**Kick-off: drawout air circuit breaker, 600 V, 4000 A**

Mills and power stations with older switchboards need a new three-pole drawout air circuit breaker for their main feeders. The cells stay, so the breaker must suit them. Plan for 300 a year at a works cost of $12,000.

**Electrical**
- 600 V, 4000 A continuous, 60 Hz, to IEEE C37.13, with 2200 V for a minute.
- Clears a fault of 100 kA.
- Puts at most 1200 W into the cell.
- Overload pickup adjustable from 90 to 140% of rating. It rides through twice the rating for 10 s and trips at once at 12 times. All this must work with the battery dead.
- Remote closing from a 125 V DC battery, at most 20 A. Remote tripping down to 80 V.
- One close command gives one attempt, and a trip during closing must still open it fully.

**The cell**
- Clear space 850 wide, 750 high, 700 deep (mm).
- Flat stabs 12.7 thick and 101.6 wide, lying flat, in three columns 228 apart, at heights of 193.5, 270.5, 408.5 and 485.5 above the floor. The upper two of a column are one terminal, the lower two the other.
- Side rails with their tops 284 above the floor. On the left, seen from behind, a slotted plate, 6 thick with its top at 265, marks each position.
- The racking arms push with up to 5 kN.
- The breaker must not move while closed, nor stay closed between positions.

**Handling and service**
- At most 250 kg, for the site lifters.
- One fitter can close it slowly without power, with at most 200 N.
- Worn fixed contacts are changed on site with hand tools.

**Our shop**
We are fabricators and machinists. We have no foundry, and one toolmaker, so a die or mould must earn its place.

## Design

**What the numbers ask for**

Heat comes first. 1200 W over three poles at 4000 A allows 1200 / (3 x 4000²) = 25 microohms a pole, from stab to stab. Then the fault: 100 kA tries to blow every contact open. Third, the cell fixes the stabs, the rails and the outline, so the layout has to grow from the rear face forwards.

**Where the closing drive goes**

The poles stand side by side at 228, with their arc chutes on top, venting upward and away from the operator. That leaves the drive. Beside the poles, a mechanism 150 wide over its feet would take the 750 over the rollers to 900, and the cell has 850. Above the chutes, whose tops are at 664, a drive 183 high would reach 847 against 750. In front of the mechanism, another 126 of depth makes 705 against 700. So the mechanism stands on a shelf in front of the poles, and the drive hangs under that shelf, above the front wheels.

For the drive I compare a motor-charged spring with a plain solenoid. The spring draws less current, but needs a motor, gearing, a charging ratchet and a second latch. The battery gives 20 A and the cost is tight, so the solenoid wins. Its coil of 8.7 ohms takes 125 / 8.7 = 14.4 A. I estimate 1750 N at the start of the 22 mm stroke, where closing needs 1200.

The same closing lever has a socket for a bar. With 1600 of bar standing out, the hand is 1813 from the pivot and the core 129, so 2200 N at the core needs 2200 x 129 / 1813 = 157 N.

**A panel that doesn't heat itself**

A steel plate with a hole for each terminal would be a magnetic ring round 4000 A. I weld the panel from six angle uprights, a sill and a head angle, and bridge each bay with stainless ties. The steel that remains closes only round both terminals of a pole, whose currents cancel. All of it is sawn or laser-cut stock, which suits a shop without a foundry.

**Getting 4000 A across**

Each stab gets a cluster of 20 copper fingers, so 40 share a terminal's current. At the thinnest place a finger is 10 x 3, which gives 4000 / 1200 = 3.3 A/mm². The jaws stand 10.6 apart and open to 12.7. I estimate that pressing all twelve clusters onto their stabs takes up to 4 kN. At 72,000 a year the finger earns a blanking die; the main contact fingers, 6 thick and 7,200 a year, stay on the laser.

Inside, I spend copper where it stands still. The fixed studs are two of 100 x 16 at 1.25 A/mm². The moving arm is two blades of 20 x 34, at 2.9 A/mm², rising to 4.2 beside the link pin's hole. Blades as heavy as the studs would add about 8 kg of copper that has to be thrown open.

One set of contacts for both carrying and breaking would be simpler, but the arc would burn the silver that keeps the resistance down. So eight fingers a pole with silver-nickel tips carry the load, and a tungsten-copper blade between two arcing fingers breaks it. The blade parts last.

I let the fault current hold its own contacts. It runs up the upper block and down the main fingers; at 100 kA I estimate that this presses each tip with at least 250 N on top of its spring's 86, against 260 of repulsion. The arcing fingers carry parallel currents and pinch the blade with 650 N against 430. Springs alone would have to be several times stronger, and the solenoid with them.

The arc runs into twelve steel plates, 3 thick at a pitch of 13, between walls of glass-polyester board. Each pole sits on one moulded glass-polyester base with six inserts. Ribs, creepage rims and the chute's seats come with the mould; built from board, they would be many pieces and joints.

**Holding a lot, releasing with little**

The core lifts the knee of a toggle. One end turns the crossbar, which shuts all three arms through glass-epoxy links; the other end stands on a latch. Two pawls snap under the knee and hold it up. If the toggle stood on a fixed pivot, a trip during the stroke would have to fight the solenoid. With the latch, any release drops the far end, and the contacts open with the core still up.

The latch holds 175 N m. At its radius of 85 and a slope of 24 degrees that is 175 / 0.085 / cos 24° = 2250 N, shared by two rollers. The rollers sit on triggers, which rest on half-round seats in a trip bar with about a tenth of that force. Turning the bar then takes 0.6 N m, within reach of a finger, a small coil or an armature. Latch, triggers and pawls are case-hardened, as each bears along a narrow line.

A fault throws the crossbar open far harder than its springs do. I estimate 70 J for each side, so two bought dampers rated at 90 J brake it before it reaches rubber buffers. It uses 12 of their 15 stroke, which leaves 90 x 12 / 15 = 72 J, or 120 by their emergency rating of 150; that is to be tested with the fault. The shelf is 8 mm S355, since dampers and toggle twist it.

**Tripping with a dead battery**

An electronic trip would need current transformers and a low-energy release. The hinge bar that carries each arm is already one turn, so I put a laminated yoke round it and let an armature turn the trip bar through a glass-epoxy arm. A spring with a thumbwheel sets pickup, with rings from 80 to 160%. An oil dashpot gives the delay, set by a needle. A preloaded spring between armature and piston gives way at about nine times the rating, so a short circuit doesn't wait for the oil.

**Moving it safely**

A lever on the left drops a tooth 15 deep into the cell's slotted plate. The closed crossbar stands 1.5 above its shoulder, so the tooth can't be lifted clear. With the breaker open, lifting turns the trip bar while the tooth is still 3 deep, and between positions the plate's top edge holds it there. An anti-pump relay, picked up as the stroke ends, bars a second attempt on the same command. If the core sticks, the stroke never ends, and a long command could set the closing coil alight, so a timer in the relay's case picks it up after half a second.

Hanging loose, the control harness could touch a stab, which would put 600 V on its wires. Three clips hold it to the panel, and its tails are too short to reach a cluster.

**Assembly**

The panel is welded and plated, then takes its wheels. Each pole is built on its base and bolted in from behind. Shelf, mechanism, solenoid and crossbar form a second unit, which is bolted to the panel; three pins join the links. Chutes, faceplate and clusters come last.

**Check against the brief**

- Space: met. 750 wide over the roller studs, 668 high, 579 deep, in 850 x 750 x 700.
- Stabs, rails and position plate: met; the clusters stand at 232 ± 38.5 and 447 ± 38.5, the rollers' undersides at 312 - 56 / 2 = 284, and the positions are taken from the cell.
- Mass: met, at an estimated 200 kg of the 250 allowed.
- Heat: to be tested. I estimate 19 microohms a pole, so 3 x 4000² x 0.000019 = 912 W. The temperature rise is also to be tested.
- 100 kA, 2200 V and the rest of C37.13: to be tested.
- Pickup range, 10 s ride-through and instant trip: to be tested. I expect 20 s at twice the rating with the needle one turn open. None of it uses the battery.
- Remote closing: missed on a low battery, as the solenoid gives 1120 N at 100 V and closing needs 1200. The current at 125 V is to be tested; it is 14.5 A with the contactor's coil. Heavier wire raises force and current alike, so the 20 A allowed give at most 1120 x 20 / 14.4 = 1556 N at 100 V, and 1556 / 1.16² = 1156 N once the coil is 40 degrees warmer. Closing needs 1200, and more with stronger opening springs, so coned cores must make up the rest.
- Tripping at 80 V: to be tested. With wire of 0.3 the shunt coil would give little over 0.7 N m against 0.6. A trip can't hang on that, and stronger opening springs load the latch and raise the 0.6. Wire of 0.335 in the same space raises the ampere-turns by (0.335 / 0.3)² = 1.25, and I expect 1.1 N m.
- One attempt: met by the relay.
- Opening during closing: met by the latch with clean hinges, missed with dirty ones, as 21 - 16 = 5 N m to spare is too little for a dusty mill.
- Racking force: to be tested; I estimate up to 4 kN.
- Interlock: met in its function. Whether its one tooth, on the left, holds the closed breaker against 5 kN from the arms is to be tested.
- Hand closing: missed in safety, as nothing yet keeps the bar out of its socket while the breaker is in the cell. The force is to be tested; 157 N, which stronger opening springs will raise toward the 200 allowed. It is done out of the cell, needs 1.6 m of free floor in front and must not lift the front wheels. The hand tips the breaker about its rear axle with 157 x 2.07 = 325 N m; the centre of mass has still to be worked out, to show that the weight outdoes this.
- Contact change: met for the main fingers, not yet shown for the arcing fingers. Their pin slides 30 before it meets the base's cheek and needs 37 to leave both, so a way out with the arc runner off has to be worked out. Two screws free a chute, and the finger pin slides aside to release the main fingers. The moving facings are brazed on, so they change with their blades.
- Works cost: not costed. Pieces, bought parts and hours have to be summed against the $12,000, as have the moulds for the trip case, at 900 a year, and the auxiliary switch's case and cover, at 300 each, which must still earn their place.

Some weak spots stay open. Force falls with the square of the voltage, so electrical closing fails below about 125 x √(1200 / 1750) = 104 V with a cold coil and 104 x 1.16 = 121 V with one 40 degrees warmer, which has still to be checked against the standard's lowest closing voltage. That is usually 100 V, which leaves 1750 x (100 / 125)² = 1120 N, so this coil needs heavier wire, and the cores need coned faces, which pull harder at the start of the stroke for the same current. After an overload the dashpot needs some minutes to reset, and trips early until then. The buyer must be asked whether a second overload has to get its 10 s too; if so, the piston must return faster. At the end of opening, springs and arm weight give 21 N m against 16 from friction and the dampers' springs, so the hinges must stay clean. Mills are dusty, so the opening springs must be stronger, by as much as tests with dirty hinges ask, and the solenoid with them. The live parts are open, and the cell's door is the guard. Hand closing needs that door open, so a shutter, held shut by the cell's rail, must close the bar's socket until the breaker is out of the cell.

Not yet in the model that follows, and all needed before its release:

- the stronger opening springs, the closing coil's heavier wire and the solenoid's coned cores, which have to be worked out together once tests with dirty hinges have set the springs
- the shutter, for which the linkage from the cell's rail has to be worked out

design.py (build123d, millimetres) builds the pieces and their assembly, and ends with product, the parts list, where each made piece names the folder of its shop programs. Its other words: bodies: what moves as one, the first standing still; joins: how the copies of a body hold; joints: a tree, each at 0 in the pose drawn; stops: copies that meet at the end of a range; loops: pins that close a linkage; followers: pushed along until they touch; rolls: how it runs on the floor; springs: their two ends; cables: drawn only; order: each copy with the way it comes from, and how far; show: about six seconds of the product at work; along: threaded on before the wire is fixed; yearly: how many are made in a year; spec: the ratings, loads, sizes and flows of such a product; drives: what moves each axis; tools: tool points with their payload; fills: oil, gas, sand, potting or vacuum in a vessel, not drawn. Part 1 of 8:

FILE: design.py
"""Three-pole drawout air circuit breaker, 600 V, 4000 A, closed by a solenoid. It is drawn open.

The finger clusters point to -y, the faceplate to +y; the panel's rear face is y = 0.
Every hinge but the arcing fingers' lies along x, and a pair of numbers is a place (y, z) in the side view.
An outline lists its corners from the piece's own origin; a third number rounds that corner.
"""

from math import acos, asin, atan2, copysign, cos, degrees, dist, radians, sin, sqrt, tan

from build123d import *


def turned(point, angle, about=(0, 0)):
    """The point, swung about another one."""
    u, v, a = point[0] - about[0], point[1] - about[1], radians(angle)
    return about[0] + u * cos(a) - v * sin(a), about[1] + u * sin(a) + v * cos(a)


def plus(a, b):
    return a[0] + b[0], a[1] + b[1]


def less(a, b):
    return a[0] - b[0], a[1] - b[1]


def heading(a, b):
    return degrees(atan2(b[1] - a[1], b[0] - a[0]))


def both_halves(right):
    """A symmetric outline, from the corners of its right half."""
    return [*right, *((-u, *rest) for u, *rest in reversed(right))]


def elbow(a, reach_a, b, reach_b, side):
    """Where two links from a and b meet: left of the line a to b (side 1) or right of it (-1)."""
    span = dist(a, b)
    opening = degrees(acos((reach_a**2 + span**2 - reach_b**2) / (2 * reach_a * span)))
    return plus(a, turned((reach_a, 0), heading(a, b) + side * opening))


# ---------------------------------------------------------------- sizes

SIDES = (-1, 1)
RUN, TIGHT, TIGHT_TURNED, END_PLAY = 0.05, 0.03, 0.04, 0.3  # a running pin is under size, a pressed one over: more so if it isn't ground
PRESS_BORE = 7.92  # 5/16 inch, under size: it grips a running pin of 8
DOWEL_OVER = 0.012  # an m6 dowel in a reamed hole

# Rear panel
POLE_PITCH = 228
POLES = (-POLE_PITCH, 0, POLE_PITCH)
BAY = 113  # from a pole's middle to the back of its ribs
HALF = POLE_PITCH + BAY
FRAME_T, FRAME_BEND = 6, 8
UPRIGHT_W, RIB_H = 50, 35
PANEL_Z, TIE_PITCH, TIE_H = 345, 195, 46
PANEL_H = 2 * TIE_PITCH + TIE_H
PANEL_FOOT, PANEL_TOP = PANEL_Z - PANEL_H / 2, PANEL_Z + PANEL_H / 2
TIE_ZS = (PANEL_Z - TIE_PITCH, PANEL_Z, PANEL_Z + TIE_PITCH)
TIE_RIB = (150, 25, 5)
POLE_BOLT_X, EDGE_BOLT_X = 38, 320
BARRIER_BOLT_X, BARRIER_BOLT_Z = 87, 549
BARRIER_FOOT, BARRIER_REACH, BARRIER_T, BARRIER_H, BARRIER_HOLES = 45, 150, 5, 180, 150
BARRIER_X = (POLE_PITCH + BARRIER_T) / 2
HARNESS_Z, HARNESS_HOLE, HARNESS_CLIP_Y = 250, 16, 66
EDGE_CLIP, TOP_CLIP_XS, TOP_CLIP_Z = (321, 440), (110, 30), 625  # where clips hold the harness, clear of the clusters
HEAD_ANGLE, SILL_H = 45, 80
BACK_Y = FRAME_T - HEAD_ANGLE  # rear face of sill and head angle
TOP_W, TOP_T, TOP_FOOT, TOP_Z = 622, 3, 575, 668
TOP_FLANGE_W, TOP_FLANGE = 600, 58
TOP_BOLT_X, TOP_BOLT_Z, TOP_HOLE_Z = 299, 588, 653
TOP_SLOT, TOP_SLOT_PITCH, TOP_SLOTS, TOP_SLOT_Y = (40, 27), 57, 7, -23
TOP_SPARE_HOLES, TOP_WIRE_HOLE = ((239, -24, 9), (267, -19, 5)), (230, 8)
LUG_FOOT, LUG_REACH, LUG_H, SLING_HOLE = 40, 60, 46, 25  # lifting lugs
EARTH_X, EARTH_Z, EARTH_BOLTS = -231, 108, 25
EARTH_W, EARTH_T = 50, 5
EARTH_PATH = ((0, 15), (0, -42), (-60, -42))

# Wheels
WHEEL_D, WHEEL_W, AXLE_D = 75, 38, 16
BUSH_D, BUSH_L, ROLLER_BUSH_L = 22, 16, 12
FORK_W, CHEEK_T = 50, 5
CHEEK_X = (FORK_W - CHEEK_T) / 2
REAR_WHEEL_X, REAR_WHEEL_Y = 312, -81
FRONT_WHEEL_X, FRONT_WHEEL_Y = 99, 318
OUTRIGGER_L = 86
ROLLER_AT, ROLLER_D, ROLLER_W, ROLLER_GAP = (100, 312), 56, 25, 3.5

# Shelf and side plates
SHELF_Z, SHELF_BACK, SHELF_FRONT, SHELF_DROP = 297, 241, 392, 70
SHELF_T = 8  # a fault twists its open section, through the toggle and the dampers
SHELF_BEND = 15
SHELF_UNDER = SHELF_Z - SHELF_T
SHELF_HOLE_Z = 251
SHELF_CABLE_HOLES, CABLE_HOLE = ((170, 268), (-170, 300)), 14
POST_W, POST_T, POST_FOOT, POST_TOP = 30, 20, 48, 360
GUSSET_FOOT, SLING_AT = (30, 110), (335, 255)
RATING_PLATE, RATING_X, RATING_Z = (59, 0.5, 29), -236, 262

UPPER_Z, LOWER_Z, STUD_PITCH = 447, 232, 77
STUD_ZS = [z + s * STUD_PITCH / 2 for z in (LOWER_Z, UPPER_Z) for s in SIDES]
STUD_W, STUD_T, STUD_END, STUD_SEAT = 100, 16, -58, 5
CAGE_W, CAGE_H, CAGE_T, CAGE_FACE, CAGE_END = 108, 55, 2, -88, -34
CAGE_BAR, RETAINER_Y, RETAINER, RETAINER_IN = 9.5, -42, (4, 20), 13
FINGER_T, FINGER_PAIR, PAIR_PITCH, PAIRS = 3, 6, 20, 5
FINGER_XS = [(k - (PAIRS - 1) / 2) * PAIR_PITCH + s * FINGER_PAIR / 2 for k in range(PAIRS) for s in SIDES]
JAW, FINGER_BACK, FINGER_TIP, FINGER_TOP, FINGER_SHOULDER = 5.3, 19, -118, 24, 27
FINGER_EYE = (-108, 15.5, 3)
LEAF_Y, LEAF_W, LEAF_SPAN, LEAF_RISE, LEAF_T = -62, 103, 34, 1.5, 0.8
LEAF_SLIT, LEAF_SPINE, LEAF_PRELOAD = 4, 14, 4  # the leaf is bent so many degrees further than it sits
STAY_W, STAY_T, STAY_EYE, STAY_WINDOW = 7, 0.8, 4.2, (8, 1.6)
STAY_XS = [(k - PAIRS / 2) * PAIR_PITCH for k in range(1, PAIRS)]
CLUSTER_PIN_D = 4
CLUSTER_PIN_Z = FINGER_BACK + LEAF_RISE + LEAF_T + CLUSTER_PIN_D / 2 - RUN
FINGER = (
    (FINGER_TIP, FINGER_TOP, 1.5), (FINGER_TIP, JAW, 13), (-100, JAW, 3), (-94, 7, 3),
    (CAGE_FACE - 0.5, 7, 0.5), (CAGE_FACE - 0.5, CAGE_BAR, 0.5), (CAGE_FACE + CAGE_T + 0.5, CAGE_BAR, 0.5), (CAGE_FACE + CAGE_T + 0.5, 7, 0.5),
    (-68, 7, 3), (-60, 9, 3), (-42, 9, 3), (-38, STUD_T / 2, 3), (-26, STUD_T / 2, 6), (-26, 22, 4),
    (LEAF_Y + LEAF_SPAN / 2 + 0.5, 22, 1), (LEAF_Y + LEAF_SPAN / 2 + 0.5, FINGER_BACK, 0.5),
    (LEAF_Y - LEAF_SPAN / 2 - 0.5, FINGER_BACK, 0.5), (LEAF_Y - LEAF_SPAN / 2 - 0.5, FINGER_SHOULDER, 1.5), (-94, FINGER_SHOULDER, 12), (-105, FINGER_TOP, 12))

# Pole base
BASE_W, BASE_H, BASE_T, BASE_DEPTH, DRAFT = 136, 426, 12, 52, 1
BASE_FACE, BASE_TOP = FRAME_T + BASE_T, PANEL_Z + BASE_H / 2
RIM_W, RIM_H, RIM_R, RIM_WALL, RIM_RISE, RIM_ZS = 122, 136, 14, 4, 8, (243, 444)
INSERT_D, INSERT_L, BOSS_D = 18, 24, 30
BUTTRESS_H, BUTTRESS_T, BUTTRESS_X, CHEEK_PAD, LIP_H = 102, 14, 45, (14, 110), 198  # what holds the arc chute
TERMINAL_BOLT_X, TERMINAL_BOLT_ZS, BOLT_STRIP = 26, (294, UPPER_Z), (100, 20, 3)

# Contacts
BLOCK_H = STUD_PITCH + STUD_T
BLOCK_TOP, BLOCK_BOLT_Y = UPPER_Z + BLOCK_H / 2, 34
UPPER_BLOCK_T, LOWER_BLOCK_T, LOWER_BLOCK_TOP = 50, 25, 308
FINGER_PIVOT, FINGER_HEAD = (55, 465), 10
FINGER_PIN_D, COMB_FOOT, LOOP_FLOOR = 8, 453, 41  # under its comb the upper block is cut back, so that the current loops up it and down the fingers
MAIN_T, MAIN_SLOT, MAIN_TOOTH, MAIN_FIRST, FINGER_PIN_TAIL = 6, 6.75, 4.5, 8, 1.2
MAIN_XS = sorted(s * (MAIN_FIRST + k * (MAIN_SLOT + MAIN_TOOTH)) for s in SIDES for k in range(4))
MAIN_WIPE, OVER_WIPE = 5, 3  # degrees by which the fingers stand forward when open, and can go back past closed
MAIN_REAR, SPRING_SEAT = -8, 2
MAIN_SPRING_AT, MAIN_POCKET, MAIN_NOTCH = (26, 412), 6.5, 8
MAIN_SEAT = [(MAIN_REAR + y, MAIN_SPRING_AT[1] - FINGER_PIVOT[1] + s * MAIN_NOTCH / 2, 0.5) for y, s in ((0, -1), (SPRING_SEAT, -1), (SPRING_SEAT, 1), (0, 1))]
MAIN_FINGER = (turned((-FINGER_HEAD, 0), -MAIN_WIPE), turned((-FINGER_HEAD, 18), -MAIN_WIPE), (6, 18, 4), (16, -12, 10), (16, -62, 3), (5, -62, 2), (5, -72, 2),
               (MAIN_REAR, -72, 2), *MAIN_SEAT, (MAIN_REAR, -5))
GUIDE_T, GUIDE_SLOT, GUIDE_SLOT_L, GUIDE_SCREW = 8, 6.2, 30, (36, 31)
TIP_T, TIP_H, MAIN_TIP = 3, 20, (16, -37)
ARCING_Z, ARCING_HEEL, ARCING_DOWEL_Y, ARCING_PIN_Y, ARCING_END = 525, 24, 31, 58, 92
ARCING_T, ARCING_H, ARCING_SPREAD, ARCING_DOWEL, ARCING_PIN_D = 8, 16, 1.5, (6, 20), 8  # the spread is in degrees
ARCING_POST_T, ARCING_POST_SEAT, ARCING_POST_TOP = 4, 8, 535
ARCING_TIP_L, ARCING_LEAD, ARCING_GROOVE = 18, (5, 1.8), (4, 0.5)
HORN_TIP_T, HORN_TIP_L, HORN_TIP_SEAT, HORN_LEAD, HORN_FACE = 6, 34.5, 10, (4, 1.5), -13
ARM_PIVOT, HINGE_T, HINGE_EYE, HINGE_PIN_D = (110, 312), 25, 22, 12
NECK_FOOT, NECK_TOP, NECK_R, RISER_BACK, RISER_FRONT, RISER_FOOT = 198, 258, 7.5, 84, 139, (98, 210)
BLADE_T, BLADE_W, BLADE_L, BLADE_EYE, BLADE_BOSS = 20, 34, 160, 20, (12.5, 30, 1)
BLADE_X = HINGE_T / 2 + BLADE_BOSS[2]
ARM_W, HINGE_DISCS = 2 * (BLADE_X + BLADE_T), 3
CONTACT_BAR, CONTACT_BAR_X, CONTACT_BAR_Z, HORN_DOWEL, HORN_DOWEL_Z = (44, 16, 25), 24, 117, (8, 60), 150
HORN = ((-16.5, 97), (17, 106), (17, 150, 20), (26, 212, 12), (68, 238, 3), (66, 246, 3), (HORN_FACE, 226), (HORN_FACE, 200), (-2, 190, 8), (-2, 176, 8), (-16.5, 160, 10))
FACING_Y = FINGER_PIVOT[0] + MAIN_TIP[0] + TIP_T - ARM_PIVOT[0]
ARM_LINK_PIN, LINK_T, LINK_W, PIN_D = (2, 76), 20, 26, 10
LINK_BODY, LINK_THREAD, LINK_TAP, EYE_BOLT_L, EYE_D, EYE_T = 46, 10, 22, 40, 20, 12  # the eye is that of a DIN 444 bolt

# Overcurrent trip
YOKE_W, YOKE_LEG, YOKE_H, YOKE_BACK, YOKE_SCREW_YS = 64, 18, 25, 46, (54, 68)
YOKE_ROOT_W, YOKE_TAPER = 92, 44  # the legs widen toward the back, which also carries the slot's leakage flux
ARMATURE_PIVOT, ARMATURE_T, ARMATURE_SWING = (150, 220), 12, 9
ARMATURE_W, ARMATURE_FOOT, ARMATURE_TOP = 24, -92, NECK_TOP - ARMATURE_PIVOT[1]
BOB_W, BOB_TOP, ARMATURE_BOSS, ARMATURE_WALL, STEM_HOLE = 60, -54, 30, 2, 11
PACK_DEPTH, PACK_SCREW_X = 20, 7.5
GAP_SCREW, GAP_SCREW_Z, GAP_HOLE, GAP_HOLE_Z = (4, 35), 171.5, 6.5, -49.2
CUP_THREAD, CUP_THREAD_L, CUP_TAP, CUP_D, CUP_BORE, CUP_L, CUP_FLOOR, CUP_FLATS = 24, 10, 7.5, 22, 19.5, 48, 5, 17
PLUNGER_HEAD, PLUNGER_PILOT, PLUNGER_TRAVEL, PLUNGER_FACE = (19.2, 5), 10, 4.5, ARMATURE_T / 2 - ARMATURE_WALL
TRIP_ARM, TRIP_ARM_L, TRIP_ARM_Z, TRIP_ARM_SEAT = 16, 46, 25, 2
TRIP_SCREW_AT, TRIP_SCREW_L, TRIP_CAP_ON = (40, 75.5), 55, 6
DASHPOT_Y, DASHPOT_Z, DASHPOT_L, DASHPOT_H, DASHPOT_TOP = 162, 190, 56, 75, 25
DASHPOT_BORE, BORE_DEPTH, STEM_D, STEM_PLAY = 16, 50, 8, 0.2
DASHPOT_THREAD, CAP_THREAD_L, CAP_L, SEALING_RING = 18, 9, 16, (18.2, 22, 1.5)
PISTON_T, PISTON_STEM, PISTON_PLAY, PISTON_POCKET, PISTON_RANGE = 20, 31, 0.03, (11, 12), [-1, 5.5]
STEM_RING, RING_GROOVE, RING_Z = (5.5, 1.5), (5.6, 2), -14.5
VALVE_FACE, VALVE_BOSS, VALVE_SCREW, VALVE_TAP, VALVE_RING = 37.5, (-11, 10), (6, 16), 13, (6.2, 10, 1)
VALVE_PORT, VALVE_BORE = 2.5, 5
RETURN_Y, NEEDLE_Y, GALLERY_X, PORT_PLUG, FILL_PLUG, FILL_PLUG_IN, WELL_DEPTH = 16.5, 46.5, 20, (5, 5), (12, 12), 5, 14.5
NEEDLE_BORE, NEEDLE_TIP, NEEDLE_TAPER, NEEDLE_SEAT, NEEDLE_X, NEEDLE_L, NEEDLE_NECK, NEEDLE_SLOT = 3, 2.7, 20, 17, 12, 9, (4.2, 7), 1.5
PICKUP_ARM, PICKUP_SEAT, PICKUP_LUG = 64, 19, 36
PICKUP_Z, PLUNGER_Z = ARMATURE_PIVOT[1] - PICKUP_ARM, DASHPOT_Z - ARMATURE_PIVOT[1]
PICKUP_PRELOADS = (4, 6.9, 10.3, 13.6, 17.2)  # the spring's travel for pickup at 80, 100, 120, 140 and 160% of the rating: nearly even steps, as the yoke saturates
KNOB_THREAD, KNOB_L, KNOB_D, KNOB_FLATS, KNOB_HEAD, KNOB_LOCK_Y, TICK, RATED_TICK = 20, 23, 31, 27, 16.5, 31, (0.5, 0.25), 4.5
POINTER_W, POINTER_T, POINTER_SCREW_Y, POINTER_SHIFT, POINTER_TAIL, KNOB_OUT = 12, 1.5, 10, 2.5, (5, 8), 3.3
TRIP_CHEEK_T = 3
TRIP_W = HINGE_T + 2 * TRIP_CHEEK_T
TRIP_CHEEK = ((-55, -19, 4), (58, -19, 4), (58, -2, 4), (12, 12, 4), (-55, 12, 4))
CHEEK_BOLTS, DASHPOT_BOLTS, CHEEK_HOLE = ((105, 220), (127, 220)), ((167.5, 208), (199, 208)), 6.1  # close holes, since they set the magnet's gap
CASE_MOUTH, CASE_DEPTH, CASE_WALL, CASE_R, CASE_X, CASE_Z = (78, 54), 89, 3, 6, 11, 201
CASE_SLOT, CASE_SIDE_SLOT, CASE_SCREW_X, CASE_SCREW_Z = (TRIP_W + 2, 66), (18, 84), 6.5, 204
CASE_FACE = DASHPOT_Y + DASHPOT_L + CASE_WALL

# Arc chutes
CHUTE_W, CHUTE_L, CHUTE_H, CHUTE_TOP = 122, 222, 225, 664
CHUTE_Y = FRAME_T + BASE_DEPTH
CHUTE_SIDE_T, CHUTE_END_T, SIDE_SCREW_L, CHUTE_SCREW_L = 8, 12, 25, 35
CHUTE_INSIDE = CHUTE_W - 2 * CHUTE_SIDE_T
CHUTE_SIDE = ((0, 0), (CHUTE_L, 0), (CHUTE_L, -CHUTE_H), (114, -261, 4), (114, -304), (0, -304))
TENON, TENON_RELIEF = (8, 40), 7  # on each side's rear edge, level with the finger pin
CHUTE_FRONT_SCREWS, CHUTE_BACK_SCREWS = (-10, -78, -146, -214), (-10, -78)
FLOOR_SLOPE, FLOOR_L, FLOOR_SCREWS = heading(CHUTE_SIDE[3], CHUTE_SIDE[2]), 84, (-12, -70)
FLOOR_AT = plus(CHUTE_SIDE[2], turned((-CHUTE_END_T, CHUTE_END_T), FLOOR_SLOPE))
SIDE_SCREWS = [(CHUTE_L - CHUTE_END_T / 2, z) for z in CHUTE_FRONT_SCREWS] + [(CHUTE_END_T / 2, z) for z in CHUTE_BACK_SCREWS]
SIDE_SCREWS += [plus(FLOOR_AT, turned((z, -CHUTE_END_T / 2), FLOOR_SLOPE)) for z in FLOOR_SCREWS]
CHUTE_POST_X, CHUTE_POST_Z, POST_TAP = 48, 501, 26
CHUTE_POST, POST_EDGE_X, POST_BOLT_X = (20, 2 * (CHUTE_POST_Z - BLOCK_TOP)), CHUTE_INSIDE / 2 - END_PLAY, 42
BAFFLE_T, BAFFLE_Z, BAFFLE_GROOVE, VENT, VENT_PITCH = 12, -12, (3, 12.4), (32, 8), 48
LINER_T, LINER_H, LINER_TOP = 4, 131, -19
ARC_PLATES, ARC_PITCH, ARC_FIRST, ARC_T = 12, 13, 40, 3  # all stand between the runner and the open horn's beak
ARC_TOP, ARC_FOOT, ARC_TABS, ARC_TAB, ARC_R = -20, -144, (-42, -120), 20, 1.5
ARC_EDGE, ARC_TIP = CHUTE_INSIDE / 2 - LINER_T - ARC_R, CHUTE_INSIDE / 2 - 0.3
ARC_HALF = [(ARC_EDGE, ARC_TOP, 2), *[(x, z + s * ARC_TAB / 2, ARC_R) for z in ARC_TABS for x, s in ((ARC_EDGE, 1), (ARC_TIP, 1), (ARC_TIP, -1), (ARC_EDGE, -1))],
            (ARC_EDGE, ARC_FOOT, 2), (30, ARC_FOOT, 2), (18, -104, 8), (3, -93, 4), (3, -85, 2)]
ARC_PLATE = both_halves(ARC_HALF)
RUNNER_W, RUNNER_TIP, RUNNER_T, RUNNER_H, RUNNER_GATE, RUNNER_BOLT_X, RUNNER_FACE = 60, 30, 3, 104, (26, 47), 21.5, 86

# Crossbar
BAR_PIVOT, BAR_AT, BAR, BAR_R, BAR_ENDS = (250, 320), (249, 397), 32, 4, (-358, 266)
BAR_DEPTH, BAR_NECK_X = 50, -266  # across the poles the bar reaches further back, for the forces of a fault
BAR_ARM_X, BAR_ARM_T, BAR_PIN_D = 232, 25, 12
TOE_L, TOE_DROP, TOE_R = 60, 13.2, 8
BAR_ARM = ((15, 61), (-15, 61), (-28, 32, 10), (-15, -5), (8, -TOE_DROP), (TOE_L, -TOE_DROP, TOE_R), (TOE_L, 0, 4), (15, 14, 8))
BRACKET_W, BRACKET_T, BRACKET_BACK, BRACKET_FRONT = 41, 5, -18, 70
BRACKET_H = 50  # stock flat bar, as the U is too deep for the brake
BUFFER, BUFFER_Y = (25, 30, 10), 275  # the opening springs press the toes 0.2 into them
DAMPER_THREAD, DAMPER_L, DAMPER_TAIL, DAMPER_NUT = 20, 80, (17, 8), (24, 6)  # hexagons by flats and height
DAMPER_ROD_D, DAMPER_STROKE, DAMPER_PRESSED, DAMPER_OUT = 6, 15, 12, 6  # the open crossbar presses the rod in so far, and so much stands out
DAMPER_AT = plus(BAR_PIVOT, (TOE_L - TOE_R, -TOE_DROP - DAMPER_OUT))
BAR_PAD, BAR_PAD_X = (20, 3, 14), -282
BAR_LINK_PIN, LUG_T = (203, 397), 6
LUGS_W = EYE_T + 2 * (LUG_T + END_PLAY)
DRIVE_LUG = ((-12, 49), (-12, 61), (15, 61), (15, 92), (28, 92), (37, 78), (30, 62, 6), (5, 41))

# Mechanism frame
MECH_X, MECH_T, MECH_FRONT, MECH_FOOT = 45, 5, 352, 75
MECH_OUT = MECH_X + MECH_T
MECH_BOLT_X, MECH_BOLT_Y, MECH_BOLT = 65, 38, 10
FOOT_DOWEL = (10, 30)  # one through each foot, the shelf and the yoke takes the toggle's thrust
MECH_FRONT_H, SOCKET_SLOT, SOCKET_SLOT_TOP = 86, 38, 75
MECH_TAB_H, MECH_TAB_IN = 30, 24
MECH_BACK = ((50, 84, 8), (28, 62, 8), (-8, 62, 8), (-20, 68, 8), (-34, 68, 8), (-78, 45, 8), (-78, 20, 8), (-54, 17, 8), (-42, -3, 8), (-6, -3, 3))

# Toggle, latch, trigger and holding pawls
BAR_CRANK, DRIVE_LUG_T, LATCH_PIN, LATCH_PIVOT = 49, 20, (302, 367), (302, 335)
TOGGLE_L, TOGGLE_W, TOGGLE_T = 36, 22, 5
LIFT_PIN, LIFT_L, LIFT_T, KNEE_D, LATCH_PIN_D = (275, 320), 24, 8, 12, 16
OUTER_LINK_W, LATCH_PIN_END, TRUNNION_D, LATCH_HUB = 24, 12, 16, 30
LEVER_PIVOT, LEVER_T, LEVER_GAP = (175, 330), 6, LIFT_T + END_PLAY
LEVER_W = LEVER_GAP + 2 * LEVER_T
LEVER_SPACER = (11, 14)
INNER_LINK_X = (LEVER_W + TOGGLE_T) / 2 + END_PLAY
OUTER_LINK_X = INNER_LINK_X + TOGGLE_T + END_PLAY
TOGGLE_GRIP = 2 * INNER_LINK_X + TOGGLE_T
PAWL_PIVOT, PAWL_X, PAWL_T, PAWL_POST = (258, 313), 24, 5, (-3, 22)
PAWL = ((-9, -9, 6), (-9, 28, 4), (1, 43), (13, 43), (9.5, 31), (9.5, 4, 4), (26, -10, 2), (26, -16), (19, -16), (8, -9, 4))
PAWL_BLOCK, PAWL_BLOCK_BACK = (MECH_X - PAWL_X - PAWL_T / 2 - END_PLAY, 20, 22), 6
PAWL_GRIP = MECH_OUT - PAWL_X + PAWL_T / 2
LATCH_T, LATCH_X, RESET_SPRING_X = 8, 40.5, 32
TRUNNION_GRIP = MECH_OUT - LATCH_X + LATCH_T / 2
LATCH_R, LATCH_STEP, STEP_SLOPE = 85, 7, 24  # the flank's radius, and the step in it that stands under the trigger's roller
LATCH_PLAY = 1.5  # at rest the step lies so far under the roller, which is then sure to drop in
LATCH_SET = degrees((LATCH_PLAY - RUN) / (LATCH_R * cos(radians(STEP_SLOPE))))  # the toggle's thrust turns the latch so far, onto the roller
LATCH_ROLLER_D, LATCH_ROLLER_W, ROLLER_PIN_D, ROLLER_PIN_L = 2 * LATCH_STEP, 8.4, 8, 18.5
LATCH_BUSH = (ROLLER_PIN_D, 10, 8)
LATCH_ROLLER = less(LATCH_PIVOT, (LATCH_R, 0))
LATCH_BACK = ((-50, 8, 20), (-12, 18, 6), (-12, 32), (12, 32), (15, 0), (0, -15), (-52, -14, 3.5), (-53, -38), (-65.5, -38, 3.5), (-65.5, -44), (-78, -52))
TRIGGER_PIVOT, TRIGGER_X, TRIGGER_T, TRIGGER_HUB, TRIGGER_R = (213, 355), 31, 10, 20, 46
TRIGGER_POST, TRIGGER_SPRING_X, SPRING_POST_D, SHAFT_D = (11, -32), 17, 4, 8
SLEEVE_D, SLEEVE_SEAT, SLEEVE_END, SLEEVE_BORE = 15, 13, 11, 8.1
TRIGGER = ((-9, 0), (-4, -24, 10), (5.3, -36, 6), (5.3, -50), (25.5, -50), (17, -28, 10), (9, 0))
LEVER_BACK = ((0, 8), (87, 13, 3), (92, 6.4, 7), (104, 6.4, 6), (112, 3, 6), (135, 0, 6), (154, -3, 7))
LEVER_BELLY, LEVER_CHIN = ((84, -24, 20), (44, -12, 20), (0, -8)), -30
SPRING_PIN, SPRING_ANCHOR, OPENING_SPRING_X, SPRING_PIN_GRIP = (278, 402), (380, 402), 22.5, 70
SOCKET_MOUTH, SOCKET_D, SOCKET_WALL, SOCKET_L = (388, 323), 33.7, 4, 45
SOCKET_PLATE, SOCKET_PLATE_R = (40, 6, 43), 4

# Trip bar and its bail
TRIP_BAR, TRIP_BAR_D = (212, 309), 12
TRIP_BUSH, TRIP_COLLAR, SEAT_W = (TRIP_BAR_D, 14, 10), (TRIP_BAR_D, 16, 10), 14
TRIP_COLLAR_X = MECH_X + TRIP_BUSH[2] + END_PLAY + TRIP_COLLAR[2] / 2
TRIP_SWING, SEAT_LEAN, SEAT_CUT = 20, 18, 0.3  # half-round seats for the triggers
SEAT_ANGLE = heading(TRIP_BAR, TRIGGER_PIVOT) + SEAT_LEAN
BAIL_T, BAIL_SEAT, BAIL_LEAN, BAIL_STRIP, BAIL_ARM_W = 3, 4.5, 225, (26, 38), 20
BUTTON_TAB_X, SHUNT_TAB_X, TAB_REACH = -55, -130, 40
BUTTON_BEND, SHUNT_BEND = (turned((reach, -BAIL_SEAT), BAIL_LEAN) for reach in (42, -8))
BAIL_ARM_XS = (-POLE_PITCH, SHUNT_TAB_X, -SHUNT_TAB_X, POLE_PITCH)
RESET_FINGER_X, RESET_HUB, CROSS_PIN_D, CROSS_PIN_LEAN = -307, 20, 3, 45
INTERLOCK_TAB_X, INTERLOCK_PIN_AT, INTERLOCK_PIN_D, INTERLOCK_PIN_L = -284, (193.5, 290.5), 8, 66
NOSE_L, NOSE_Z, NOSE_TOP = 53, 10, 19
RESET_FINGER = ((0, 0), (8, -6), (22, NOSE_Z, 6), (NOSE_L, NOSE_Z), (NOSE_L, NOSE_TOP), (10, NOSE_TOP, 4), (-6, 8))
TRIP_STOP_T, TRIP_STOP_W, TRIP_STOP_FOOT, TRIP_STOP_SCREWS = 2, 24, 30, ((-22.5, -6), (-22.5, -18))
TRIP_STOP_AT = (RESET_FINGER_X, TRIP_BAR[0] + NOSE_L)
TRIP_SPRING_Y = 249

# Faceplate, button and flag
FACE_Y, FACE_Z, FACE_W, FACE_H, FACE_T, FACE_RETURN, FACE_FACET = 430, 444, 200, 121, 2, 28, 11
ESCUTCHEON_W, ESCUTCHEON_H, ESCUTCHEON_T, ESCUTCHEON_Z, FACE_SCREW_X = 95, 85, 20, 447, 34
WINDOW, WINDOW_Z, ESCUTCHEON_R, ESCUTCHEON_WALL = (34, 21), 461, 5, 4
BUTTON_W, BUTTON_H, BUTTON_T, BUTTON_Z, BUTTON_TRAVEL = 38, 26, 12, 428, 12
BUTTON_ROOT, BUTTON_SCREW_X = (408, 420), 6
PUSH_BAR_X, PUSH_BAR_T, GUIDE_STUDS = -58, 4, ((192, 344), (376, 420))  # far enough apart that the bar can't cock
PUSH_BAR = ((-8, 8), (-44, 8, 6), (-72, -67, 6), (-224, -67, 4), (-224, -85, 4), (-175, -85, 4), (-175, -138, 3), (-228.5, -138, 4), (-228.5, -147, 4),
            (-167.5, -147, 4), (-167.5, -108, 4), (-152, -85, 6), (-54, -85, 6), (-16, -8, 3), (-8, -8))
FLAG_PIVOT, FLAG_SWING, FLAG_T, FLAG_REACH, FLAG_PLATE, FLAG_HUB, FLAG_PIN_D = (305, 450), 9, 2, 116, (38, 2, 44), (6.2, 10.2), 6
FLAG_TAIL, FLAG_BOUNCE = ((7, -12), (-8, -56)), 10  # the tail's front edge, and how far a trip can throw the flag past open
FLAG_STOP = plus(FLAG_PIVOT, turned(plus(FLAG_TAIL[0], turned((15, FLAG_PIN_D / 2), heading(*FLAG_TAIL))), FLAG_BOUNCE))

# Closing solenoid
SOLENOID_Y, STROKE = 304, 22
FALL_BACK = 1.5  # the core sinks so far as the knee settles on the pawls
OVERTRAVEL = 1.5  # open, the core hangs so far over its stop: its weight folds the toggle and draws the latch home, however deep the buffers give
ROD_PIN, ROD_PIN_D, TONGUE_L, TONGUE_END = (SOLENOID_Y, 315), 8, 24, 9
YOKE_X, YOKE_DEPTH, YOKE_TOP_T, YOKE_FOOT_T = 124, 126, 18, 25
LEG_W, LEG_DEPTH, LEG_H = 40, 122, 140
LEG_X, LEG_TOP = YOKE_X - LEG_W / 2, SHELF_UNDER - YOKE_TOP_T
LEG_FOOT, LEG_FRONT = LEG_TOP - LEG_H, SOLENOID_Y + LEG_DEPTH / 2
YOKE_UNDER = LEG_FOOT - YOKE_FOOT_T
COIL_W, COIL_DEPTH, COIL_R, FLANGE_T, WRAP_T = 158, 120, 28, 6, 1
TUBE_D, CORE_D, CORE_FOOT, CORE_L, ROD_D = 70, 65, 54, 146, 16
FORMER_T, COIL_BUILD, COIL_TURNS, COIL_WIRE, COIL_AMPS = 2, 22.5, 1530, 1.25, 14.5
CORE_SCREW_X, ROD_TAP, RESIDUAL_T, CORE_PLAY = 21, 24, 0.5, 0.2
STOP_X, CORE_STOP, STOP_SPACER = 47, (116, 40, 8), (10, 16)
GUARD_W, GUARD_H, GUARD_T, GUARD_Y, GUARD_SCREW = 78, 54, 3, 36, (24, 54)
KEEPER, KEEPER_SCREW_ZS = (36, 2, 126), (30, 10)
FORK_PLATE_L, FORK_PLATE_T, FORK_BOLT_Y = 104, 10, 34
FORK_TOP = YOKE_UNDER - FORK_PLATE_T
FORK_BAR, FORK_BAR_Z = (FORK_W - 2 * CHEEK_T, 5, 10), 82
INDEX_X = FRONT_WHEEL_X + FORK_W / 2
INDEX_BLOCK, INDEX_AT, INDEX_SCREW_X = (36, 25, 25), (290, 90), 22

# Cut-off switch: an EN 50047 position switch, whose roller runs off a ramp at the core's foot as the stroke ends
CUT_OFF_W, CUT_OFF_DEPTH, CUT_OFF_TAIL, CUT_OFF_HEAD, CUT_OFF_HOLES = 31, 30, 55, 12, 20
CUT_OFF_AXIS, CUT_OFF_FREE, CUT_OFF_TRAVEL, CUT_OFF_PLUNGER, CUT_OFF_ROLLER = 12.5, 31, 6, 8, 11
CUT_OFF_Z, CUT_OFF_PRESSED, CORE_RAMP, GLAND_THREAD, GLAND_IN, GLAND_OUT = 74, 4, 7, 20, 8, 24
CUT_OFF_Y = SOLENOID_Y - (CORE_D - CORE_PLAY) / 2 + CUT_OFF_PRESSED - CUT_OFF_FREE
HANGER_T, HANGER_W, HANGER_SCREW_XS = 4, 24, (9, GUARD_SCREW[0])

# Auxiliary switch. It lies on a drafted side of its case, and leans by as much.
SWITCH_X, SWITCH_Y, SWITCH_W, SWITCH_H, SWITCH_BACK, SWITCH_FRONT, COVER_SCREW_Z = 136, 335, 100, 48, 37, 30, 17
SWITCH_AXIS = plus((SWITCH_Y, SHELF_Z), turned((0, SWITCH_H / 2), DRAFT))

# In each of its stages a pin across the rotor bridges two fingers: a is made when the breaker is closed, b when it is open
STAGES, STAGE_PITCH, STAGE_POCKET, SWITCH_WALL = "aaab", 23, (13, 42), 3
STAGE_XS = [(k - (len(STAGES) - 1) / 2) * STAGE_PITCH for k in range(len(STAGES))]
SWITCH_SCREWS, COVER_PEG_D, COVER_PEG_L, STAGE_LUG_TURNS = ((0, -9), (STAGE_PITCH, -28)), 4, 3, (-25, -25, 60, 90)
ROTOR_D, ROTOR_JOURNAL, ROTOR_FLATS, ROTOR_TAP, ROTOR_PIN_D, ROTOR_PIN_L = 12, 10, 7, 12, 5, 18
WIPER_W, WIPER_T, WIPER_LIFT, WIPER_STUD_Z, BRIDGE_T = 9, 0.8, 0.5, 15.5, 1
CRANK_X, CRANK_L, CRANK_T, SWITCH_EAR, SWITCH_LINK_T, SWITCH_PIN_D = 80.5, 17, 4, (277, 392), 3, 6
CRANK_SEAT, SWITCH_GRIP = SWITCH_X - CRANK_X - CRANK_T / 2, CRANK_T + END_PLAY + SWITCH_LINK_T
SWITCH_LINK_BOW = (17, 8)

# Controls
SHUNT_X, SHUNT_Y, SHUNT_Z, SHUNT_TRAVEL = -116, 340, 337, 6
SHUNT_W, SHUNT_L, SHUNT_T, SHUNT_UP, SHUNT_DOWN = 46, 80, 4, 24, 28
SHUNT_ARCH_W, SHUNT_ARCH_X, SHUNT_ARCH_Z = 8, -9, -20
SHUNT_CORE_D, SHUNT_PLUNGER_L, SHUNT_COIL_D, SHUNT_SCREW_YS = 18, 50, 42, (-50, -30)
SHUNT_TUBE_D, SHUNT_FLANGE_T, SHUNT_CONE, SHUNT_ROD, SHUNT_ROD_IN, SHUNT_TAP, SHUNT_ROD_THREAD = 20, 2, 16, 5, 10, 12, 25
SHUNT_BACK, SHUNT_STOP_W, SHUNT_STOP_T, SHUNT_FOOT = 90, 20, 2, (16, 40)  # the plunger's rear face stands outside the frame
SHUNT_ROD_L = SHUNT_ROD_IN + SHUNT_Y - SHUNT_BACK - TRIP_BAR[0] + 19
SHUNT_TURNS, SHUNT_WIRE, SHUNT_AMPS = 5100, 0.335, 1.3
RELAY_Z, RELAY_PLATE, RELAY_SCREW_X, RELAY_SCREW_Z = 177, (112, 3, 74), 170, 20
RELAY_Y = SOLENOID_Y - LEG_DEPTH / 2
CONTACTOR_X, CONTACTOR_BOX, CONTACTOR_POSTS, POST_SCREW_L, RELAY_X = 182, (72, 58, 70), (28.5, -10), 14, -161
CONTACTOR_TERMINALS, RELAY_TERMINALS = ((0, 24, 35), 2, 14), ((0, 24, 38), 5, 10)  # middle, ways, pitch
TERMINAL_H, LOOM_Z, LEAD_X, LEAD_Z, SHUNT_LEAD_Y, LEAD_SLEEVE = 4, 245, 20, 230, 8, (2.7, 6, 5)
STRIP_AT, STRIP_WAYS, STRIP_PITCH, STRIP_SCREW_Z, EARTH_STUD = (140, 225), 8, 11, 52, (195, 186.5)
WIRE_D, BUNDLE_R, LUG_NECK, LUG_BARREL, LUG_SHEET = 2.6, 3.7, 10, 6, 0.8
HARNESS_SLEEVE = (10, 12)
INTERLOCK_T, INTERLOCK_SWING, INTERLOCK_STOP = 3, 6.6, (215, 287)
INTERLOCK_BELLY, INTERLOCK_TOOTH, INTERLOCK_SHOULDER = -47, 15, 58.5
INTERLOCK_X = -HALF - (ROLLER_GAP + INTERLOCK_T) / 2
INTERLOCK_EDGE, INTERLOCK_FLANGE = ((-4, 33), (103, 64)), 24


def open_length(pocket, rear, wipe, outside):
    """A contact spring's length, from the floor of its pocket to the seat in its finger, which stands forward."""
    arm, lean = abs(pocket[1] - FINGER_PIVOT[1]) - outside / 2, radians(abs(wipe))
    return round(FINGER_PIVOT[0] + (rear + SPRING_SEAT) / cos(lean) + arm * tan(lean) - pocket[0], 1)


def on_armature(face, z):
    """The y at which a face of the open armature crosses that height."""
    lean = radians(ARMATURE_SWING)
    return ARMATURE_PIVOT[0] + face / cos(lean) + (z - ARMATURE_PIVOT[1]) * tan(lean)


# Coil springs: wire, outside, active coils, free length, fitted length
MAIN_SPRING = (1.1, 6.2, 13, 30, open_length(MAIN_SPRING_AT, MAIN_REAR, MAIN_WIPE, 6.2))
ARCING_SPRING = (1.6, 12, 3, 17, 13)
PICKUP_SPRING = (1.8, 17.5, 7, 48, 48 - PICKUP_PRELOADS[1])
INSTANT_SPRING = (3.8, 19, 7, 49, CUP_L - CUP_FLOOR + PLUNGER_FACE - PLUNGER_HEAD[1])  # 600 N: the instantaneous pickup is nine times the rating, as drawn
TRIP_SPRING = (0.6, 9, 9, 34, 24)
OPENING_SPRING = (3.2, 24, 14, 81, dist(SPRING_PIN, SPRING_ANCHOR) - SHAFT_D)
RESET_SPRING = (0.8, 8, 33, 39, round(dist(plus(PAWL_PIVOT, PAWL_POST), LATCH_PIN) - (SPRING_POST_D + LATCH_PIN_D) / 2, 1))
TRIGGER_SPRING = (0.7, 6, 20, 23, round(dist(plus(TRIGGER_PIVOT, TRIGGER_POST), PAWL_PIVOT) - (SPRING_POST_D + SHAFT_D) / 2, 1))

# The overcurrent trip's springs, worked out from their seats; the pickup knob stands at 100%
GAP_SCREW_Y = on_armature(-ARMATURE_T / 2, GAP_SCREW_Z - GAP_SCREW[0])
PISTON_Y = on_armature(PLUNGER_FACE, DASHPOT_Z + (STEM_D - STEM_PLAY) / 2 - 1) + PISTON_STEM
PISTON_SPRING = (1, 10, 6, 32, round(DASHPOT_Y + BORE_DEPTH - PISTON_Y - PISTON_T + PISTON_POCKET[1], 1))
PICKUP_Y = on_armature(ARMATURE_T / 2 - SPRING_SEAT, PICKUP_Z + PICKUP_SPRING[1] / 2)
KNOB_Y = PICKUP_Y + PICKUP_SPRING[4]
KNOB_TICKS = [round(KNOB_L + RATED_TICK + preload - PICKUP_PRELOADS[1], 1) for preload in PICKUP_PRELOADS]
POINTER_L = round(KNOB_Y + KNOB_TICKS[1] - DASHPOT_Y - POINTER_SCREW_Y, 1)
POINTER_STOP = round(KNOB_Y + KNOB_L + KNOB_HEAD + KNOB_OUT - DASHPOT_Y - POINTER_SCREW_Y, 2)


def lever_swing(lift):
    """How far the closing lever has turned when the core has risen by lift."""
    return heading(LEVER_PIVOT, plus(ROD_PIN, (0, lift))) - heading(LEVER_PIVOT, ROD_PIN)


def knee(lift):
    """At rest the latch stands on the shelf; otherwise it bears on its rollers."""
    return elbow(turned(LIFT_PIN, lever_swing(lift), LEVER_PIVOT), LIFT_L, turned(LATCH_PIN, -LATCH_SET if lift else 0, LATCH_PIVOT), TOGGLE_L, 1)


def toggle_pin(lift):
    return elbow(BAR_PIVOT, BAR_CRANK, knee(lift), TOGGLE_L, 1)


def bar_swing(lift):
    return heading(BAR_PIVOT, toggle_pin(lift)) - heading(BAR_PIVOT, toggle_pin(0))


def lug_pin(lift):
    return turned(BAR_LINK_PIN, bar_swing(lift), BAR_PIVOT)


def latch_swing(lift):
    """How far the latch gives way to let the crossbar open before the core falls."""
    tripped = elbow(turned(LIFT_PIN, lever_swing(lift), LEVER_PIVOT), LIFT_L, toggle_pin(0), TOGGLE_L, -1)
    return heading(LATCH_PIVOT, LATCH_PIN) - heading(LATCH_PIVOT, elbow(LATCH_PIVOT, dist(LATCH_PIVOT, LATCH_PIN), tripped, TOGGLE_L, -1))


# The linkage, worked out open, at the top of the stroke, held closed, and tripped with the core still up
HELD = STROKE - FALL_BACK
KNEE, TOGGLE_PIN, BAR_SWING, LATCH_SWING = knee(0), toggle_pin(0), bar_swing(STROKE), latch_swing(STROKE)
PAWL_R = dist(PAWL_PIVOT, knee(HELD)) - PIN_D / 2 - RUN
ROLLER_FREED = elbow(TRIGGER_PIVOT, dist(TRIGGER_PIVOT, LATCH_ROLLER), LATCH_PIVOT, LATCH_R + LATCH_ROLLER_D / 2, -1)
TRIGGER_SWING = heading(TRIGGER_PIVOT, LATCH_ROLLER) - heading(TRIGGER_PIVOT, ROLLER_FREED)
LINK_L = dist(lug_pin(HELD), plus(ARM_PIVOT, ARM_LINK_PIN))
CORE_RANGE = [-OVERTRAVEL, STROKE]
LEVER_RANGE, BAR_RANGE = ([swing(lift) for lift in CORE_RANGE] for swing in (lever_swing, bar_swing))
ARM_PIN_OPEN, *ARM_PIN_ENDS = (elbow(ARM_PIVOT, dist((0, 0), ARM_LINK_PIN), lug_pin(lift), LINK_L, 1) for lift in (0, *CORE_RANGE))
ARM_SWING = heading((0, 0), ARM_LINK_PIN) - heading(ARM_PIVOT, ARM_PIN_OPEN)
ARM_RANGE = [heading(ARM_PIVOT, at) - heading(ARM_PIVOT, ARM_PIN_OPEN) for at in ARM_PIN_ENDS]
CRANK_PIN = plus(SWITCH_AXIS, turned((CRANK_L, 0), DRAFT))
SWITCH_LINK_L = dist(CRANK_PIN, SWITCH_EAR)
SWITCH_RANGE = [heading(SWITCH_AXIS, elbow(SWITCH_AXIS, CRANK_L, turned(SWITCH_EAR, swing, BAR_PIVOT), SWITCH_LINK_L, -1)) - DRAFT for swing in BAR_RANGE]

# Forces. Each of a pole's eight main tips is pressed with 86 N, each arcing tip with 55. At the peak of a 100 kA fault a main tip is repelled
# with 260 N, and the current's loop presses it on with 250 to 330 more than its spring; the blades draw each other onto their hinge with over 2.5 kN.
# With 100 kA in the arcing contact, each tip's two lands are repelled with 430 N, and the fingers draw each other on with 650.
# The opening springs put 17 N m on the open crossbar and the arms' weight 4, against 15 of friction in the hinges and 1 of the dampers;
# 51 against 23 as the horns leave the arcing fingers. Closed, all springs put 210, and the first crest of a 100 kA fault makes it 1100.
# Closing takes 1200 N at the start of the core's stroke and 2200 near its end; the solenoid gives 1750 and over 4000.
# By hand it takes 160 N on a bar that stands 1600 out of the socket. The two pawls then carry 2400 N.
# The latch holds 175 N m: 2200 N on the rollers, 220 N on the trip bar, which turns with 0.6 N m.
# The shunt trip gives it 1.9 N m, 1.25 at 70% of its voltage and 0.95 at 70 V; a finger on the button needs 30 N.
# An open armature has a mean 1.6, 2.3, 3.1, 3.9 and 4.7 N m at 80 to 160% of the rating, and 20 at nine times.
# It closes nearly half its gap before it meets the bail, and its pull grows faster than its springs.
CLOSING_FORCE, SHUNT_FORCE, TRIP_FREES = 1750, 99, 15  # newtons at the start of the strokes; degrees by which each release must turn the trip bar

# Standard parts, by thread or shaft
PITCH = {2: 0.4, 4: 0.7, 5: 0.8, 6: 1, 8: 1.25, 10: 1.5, 12: 1.75, 18: 1.5, 20: 1.5, 24: 1.5}
CLEAR = {4: 4.5, 5: 5.5, 6: 6.6, 8: 9, 10: 11, 12: 13.5}  # clearance holes
HEXAGON = {4: (7, 2.8, 3.2), 5: (8, 3.5, 4.7), 6: (10, 4, 5.2), 8: (13, 5.3, 6.8), 10: (16, 6.4, 8.4), 12: (18, 7.5, 10.8)}  # flats, head, nut
PAN_HEAD = {4: (8, 3.1), 5: (9.5, 3.7)}
DOME_NUT = {6: (4.8, 12, 9.5, 7.2)}  # hexagon, height, dome, depth of thread
BUTTON_HEAD = {5: (9.5, 2.75, 3), 6: (10.5, 3.3, 4), 8: (14, 4.4, 5)}
CAP_HEAD = {4: (7, 4, 3), 6: (10, 6, 5), 8: (13, 8, 6)}
WASHER = {4: (4.3, 9, 0.8), 8: (8.4, 16, 1.6), 10: (10.5, 20, 2), 12: (13, 24, 2.5), 16: (17, 30, 3)}
LOCK_WASHER = {5: (5.1, 9.2, 1.2), 8: (8.1, 14.8, 2), 10: (10.2, 18.1, 2.2), 12: (12.2, 21.1, 2.5)}
CLIP = {4: (3.2, 7, 0.6), 6: (5, 11, 0.7), 8: (6, 12, 0.7), 10: (8, 16, 1), 12: (9, 18.5, 1.1), 16: (12, 23, 1.3), 18: (12, 23, 1.3)}  # groove, outside, thickness
HINGE_DISC, FINGER_DISC = (12.2, 25, 0.9, 1.1), (8.2, 16, 0.6, MAIN_SLOT - MAIN_T)  # DIN 2093 B: bore, outside, thickness, height as pressed
PIN_HEAD, PIN_TAIL = 2, 2
ARCING_REACH = ARCING_POST_T / 2 + ARCING_T + ARCING_SPRING[4]
ARCING_GRIP = 2 * ARCING_REACH + WASHER[ARCING_PIN_D][2] - END_PLAY
TIP_SCREW = (5, 10, 2.4, 1.2, 1.1)  # set screw with a brass tip: thread, length; the tip's diameter, and its length outside and inside
P_CLIP_D, P_CLIP_W, P_CLIP_T, P_CLIP_LINER, P_CLIP_SCREW, P_CLIP_END = 10, 12, 0.8, 1.5, 13, 19
P_CLIP_Z = P_CLIP_D / 2 + P_CLIP_LINER + P_CLIP_T

# The shunt trip's spool fills its frame behind the core's clip
SHUNT_CLIP_T = CLIP[SHUNT_CORE_D][2]
SHUNT_COIL_L = SHUNT_L - 2 * (SHUNT_T + SHUNT_FLANGE_T) - SHUNT_CLIP_T - END_PLAY

RIGHT, LEFT, FRONT, REAR, UP, DOWN = (1, 0, 0), (-1, 0, 0), (0, 1, 0), (0, -1, 0), (0, 0, 1), (0, 0, -1)
ON_BASE = (Align.CENTER, Align.CENTER, Align.MIN)
HANGING = (Align.CENTER, Align.CENTER, Align.MAX)
FROM_BACK = (Align.CENTER, Align.MIN, Align.CENTER)

# ---------------------------------------------------------------- sketches and features


def facing(at, way):
    """A place whose z axis points that way."""
    way = Vector(way).normalized()
    across = Vector(0, 1, 0) if abs(way.X) > 0.9 else Vector(1, 0, 0)
    return Plane(at, x_dir=across - way * across.dot(way), z_dir=way).location


def swung(x, at, angle=0):
    """A place in the side view, turned about x."""
    return Location((x, *at), (angle, 0, 0))


def profile(plane, corners, eyes=(), holes=(), blends=()):
    """A flat outline, with round eyes (u, v, diameter) added and holes cut; blends (u, v, radius) round the corners that the eyes leave."""
    with BuildSketch(plane) as sketch:
        Polygon(*[c[:2] for c in corners], align=None)
        for u, v, radius in (c for c in corners if len(c) == 3):
            fillet(sketch.vertices().sort_by_distance((u, v, 0))[0], radius)
        for rounds, mode in ((eyes, Mode.ADD), (holes, Mode.SUBTRACT)):
            for u, v, d in rounds:
                with Locations((u, v)):
                    Circle(d / 2, mode=mode)
        for u, v, radius in blends:
            fillet(sketch.vertices().sort_by_distance((u, v, 0))[0], radius)
    return sketch.sketch


def folded(plane, path, thickness, radius):
    """The section of a bent sheet: the metal lies left of the path, and bends have that inside radius."""
    points = [Vector(*p) for p in path]
    ways = [(b - a).normalized() for a, b in zip(points, points[1:])]
    near, far = [], []
    for point, before, after in zip(points, ways[:1] + ways, ways + ways[-1:]):
        other = point + Vector(0, 0, 1).cross(before + after) * (thickness / (1 + before.dot(after)))
        turn = before.cross(after).Z
        radii = ((), ()) if abs(turn) < 1e-9 else ((radius + thickness,), (radius,))[:: 1 if turn > 0 else -1]
        near.append((point.X, point.Y, *radii[0]))
        far.append((other.X, other.Y, *radii[1]))
    return profile(plane, near + far[::-1])


def stepped(start, *steps, bore=0):
    """The half section of a turned piece along z: steps of (diameter, length) or (diameter, length, end diameter)."""
    z, corners = start, [(bore / 2, start)]
    for d, length, *end in steps:
        for corner in ((d / 2, z), ((end[0] if end else d) / 2, z + length)):
            if corner != corners[-1]:
                corners.append(corner)
        z += length
    return profile(Plane.XZ, corners + [(bore / 2, z)])


def drafted(mouth, radius, depth, edge):
    """A moulding's outside or hollow: it narrows from its mouth at y = 0 to y = depth, where its edges are rounded."""
    with BuildPart() as form:
        with BuildSketch(Plane.XZ):
            RectangleRounded(*mouth, radius)
        extrude(amount=-depth, taper=DRAFT)
        fillet(form.edges().group_by(Axis.Y)[-1 if depth > 0 else 0], edge)
    return form.part


def angle_bar(foot, reach, thickness, length):
    """From the middle of its heel: the foot lies along -x, the other leg along +y."""
    with BuildPart() as bar:
        extrude(profile(Plane.XY, ((0, 0), (0, reach), (-thickness, reach), (-thickness, thickness), (-foot, thickness), (-foot, 0))), length / 2, both=True)
    return bar.part


def drill(places, way, d, depth):
    with Locations(*[facing(at, way) for at in places]):
        Cylinder(d / 2, depth, align=ON_BASE, mode=Mode.SUBTRACT)


def tap(places, way, m, depth):
    """Blind threads, whose core hole runs three pitches deeper."""
    drill(places, way, m - PITCH[m], depth + 3 * PITCH[m])
    drill(places, way, m, depth)


# ---------------------------------------------------------------- standard parts and plain pins


def hex_bolt(m, length):
    flats, head, _ = HEXAGON[m]
    with BuildPart() as bolt:
        with BuildSketch():
            RegularPolygon(flats / 2, 6, major_radius=False)
        extrude(amount=head)
        revolve(stepped(0, (1.2 * flats, head - 0.08 * flats), (1.2 * flats, 0.08 * flats, 0.95 * flats)), Axis.Z, mode=Mode.INTERSECT)
        Cylinder(m / 2, length, align=HANGING)
    return bolt.part


def hex_nut(m, collar=0):
    flats, _, height = HEXAGON[m]
    edge = 0.08 * flats
    with BuildPart() as nut:
        with BuildSketch():
            RegularPolygon(flats / 2, 6, major_radius=False)
        extrude(amount=height)
        revolve(stepped(0, (0.95 * flats, edge, 1.2 * flats), (1.2 * flats, height - 2 * edge), (1.2 * flats, edge, 0.95 * flats)), Axis.Z, mode=Mode.INTERSECT)
        if collar:
            revolve(stepped(height, (flats - 1, collar, 0.8 * flats)), Axis.Z)
        Hole(m / 2)
    return nut.part


def dome_nut(m):
    hexagon, height, dome, depth = DOME_NUT[m]
    with BuildPart() as nut:
        with BuildSketch():
            RegularPolygon(HEXAGON[m][0] / 2, 6, major_radius=False)
        extrude(amount=hexagon)
        revolve(profile(Plane.XZ, ((0, 0), (dome / 2, 0), (dome / 2, height, dome / 2 - 0.1), (0, height))), Axis.Z)
        drill([(0, 0, 0)], UP, m, depth)
    return nut.part


def threaded_rod(m, length):
    with BuildPart() as rod:
        Cylinder(m / 2, length, align=HANGING)
    return rod.part


def square_nut(m):
    flats, _, height = HEXAGON[m]
    with BuildPart() as nut:
        Box(flats, flats, height, align=ON_BASE)
        Hole(m / 2)
    return nut.part
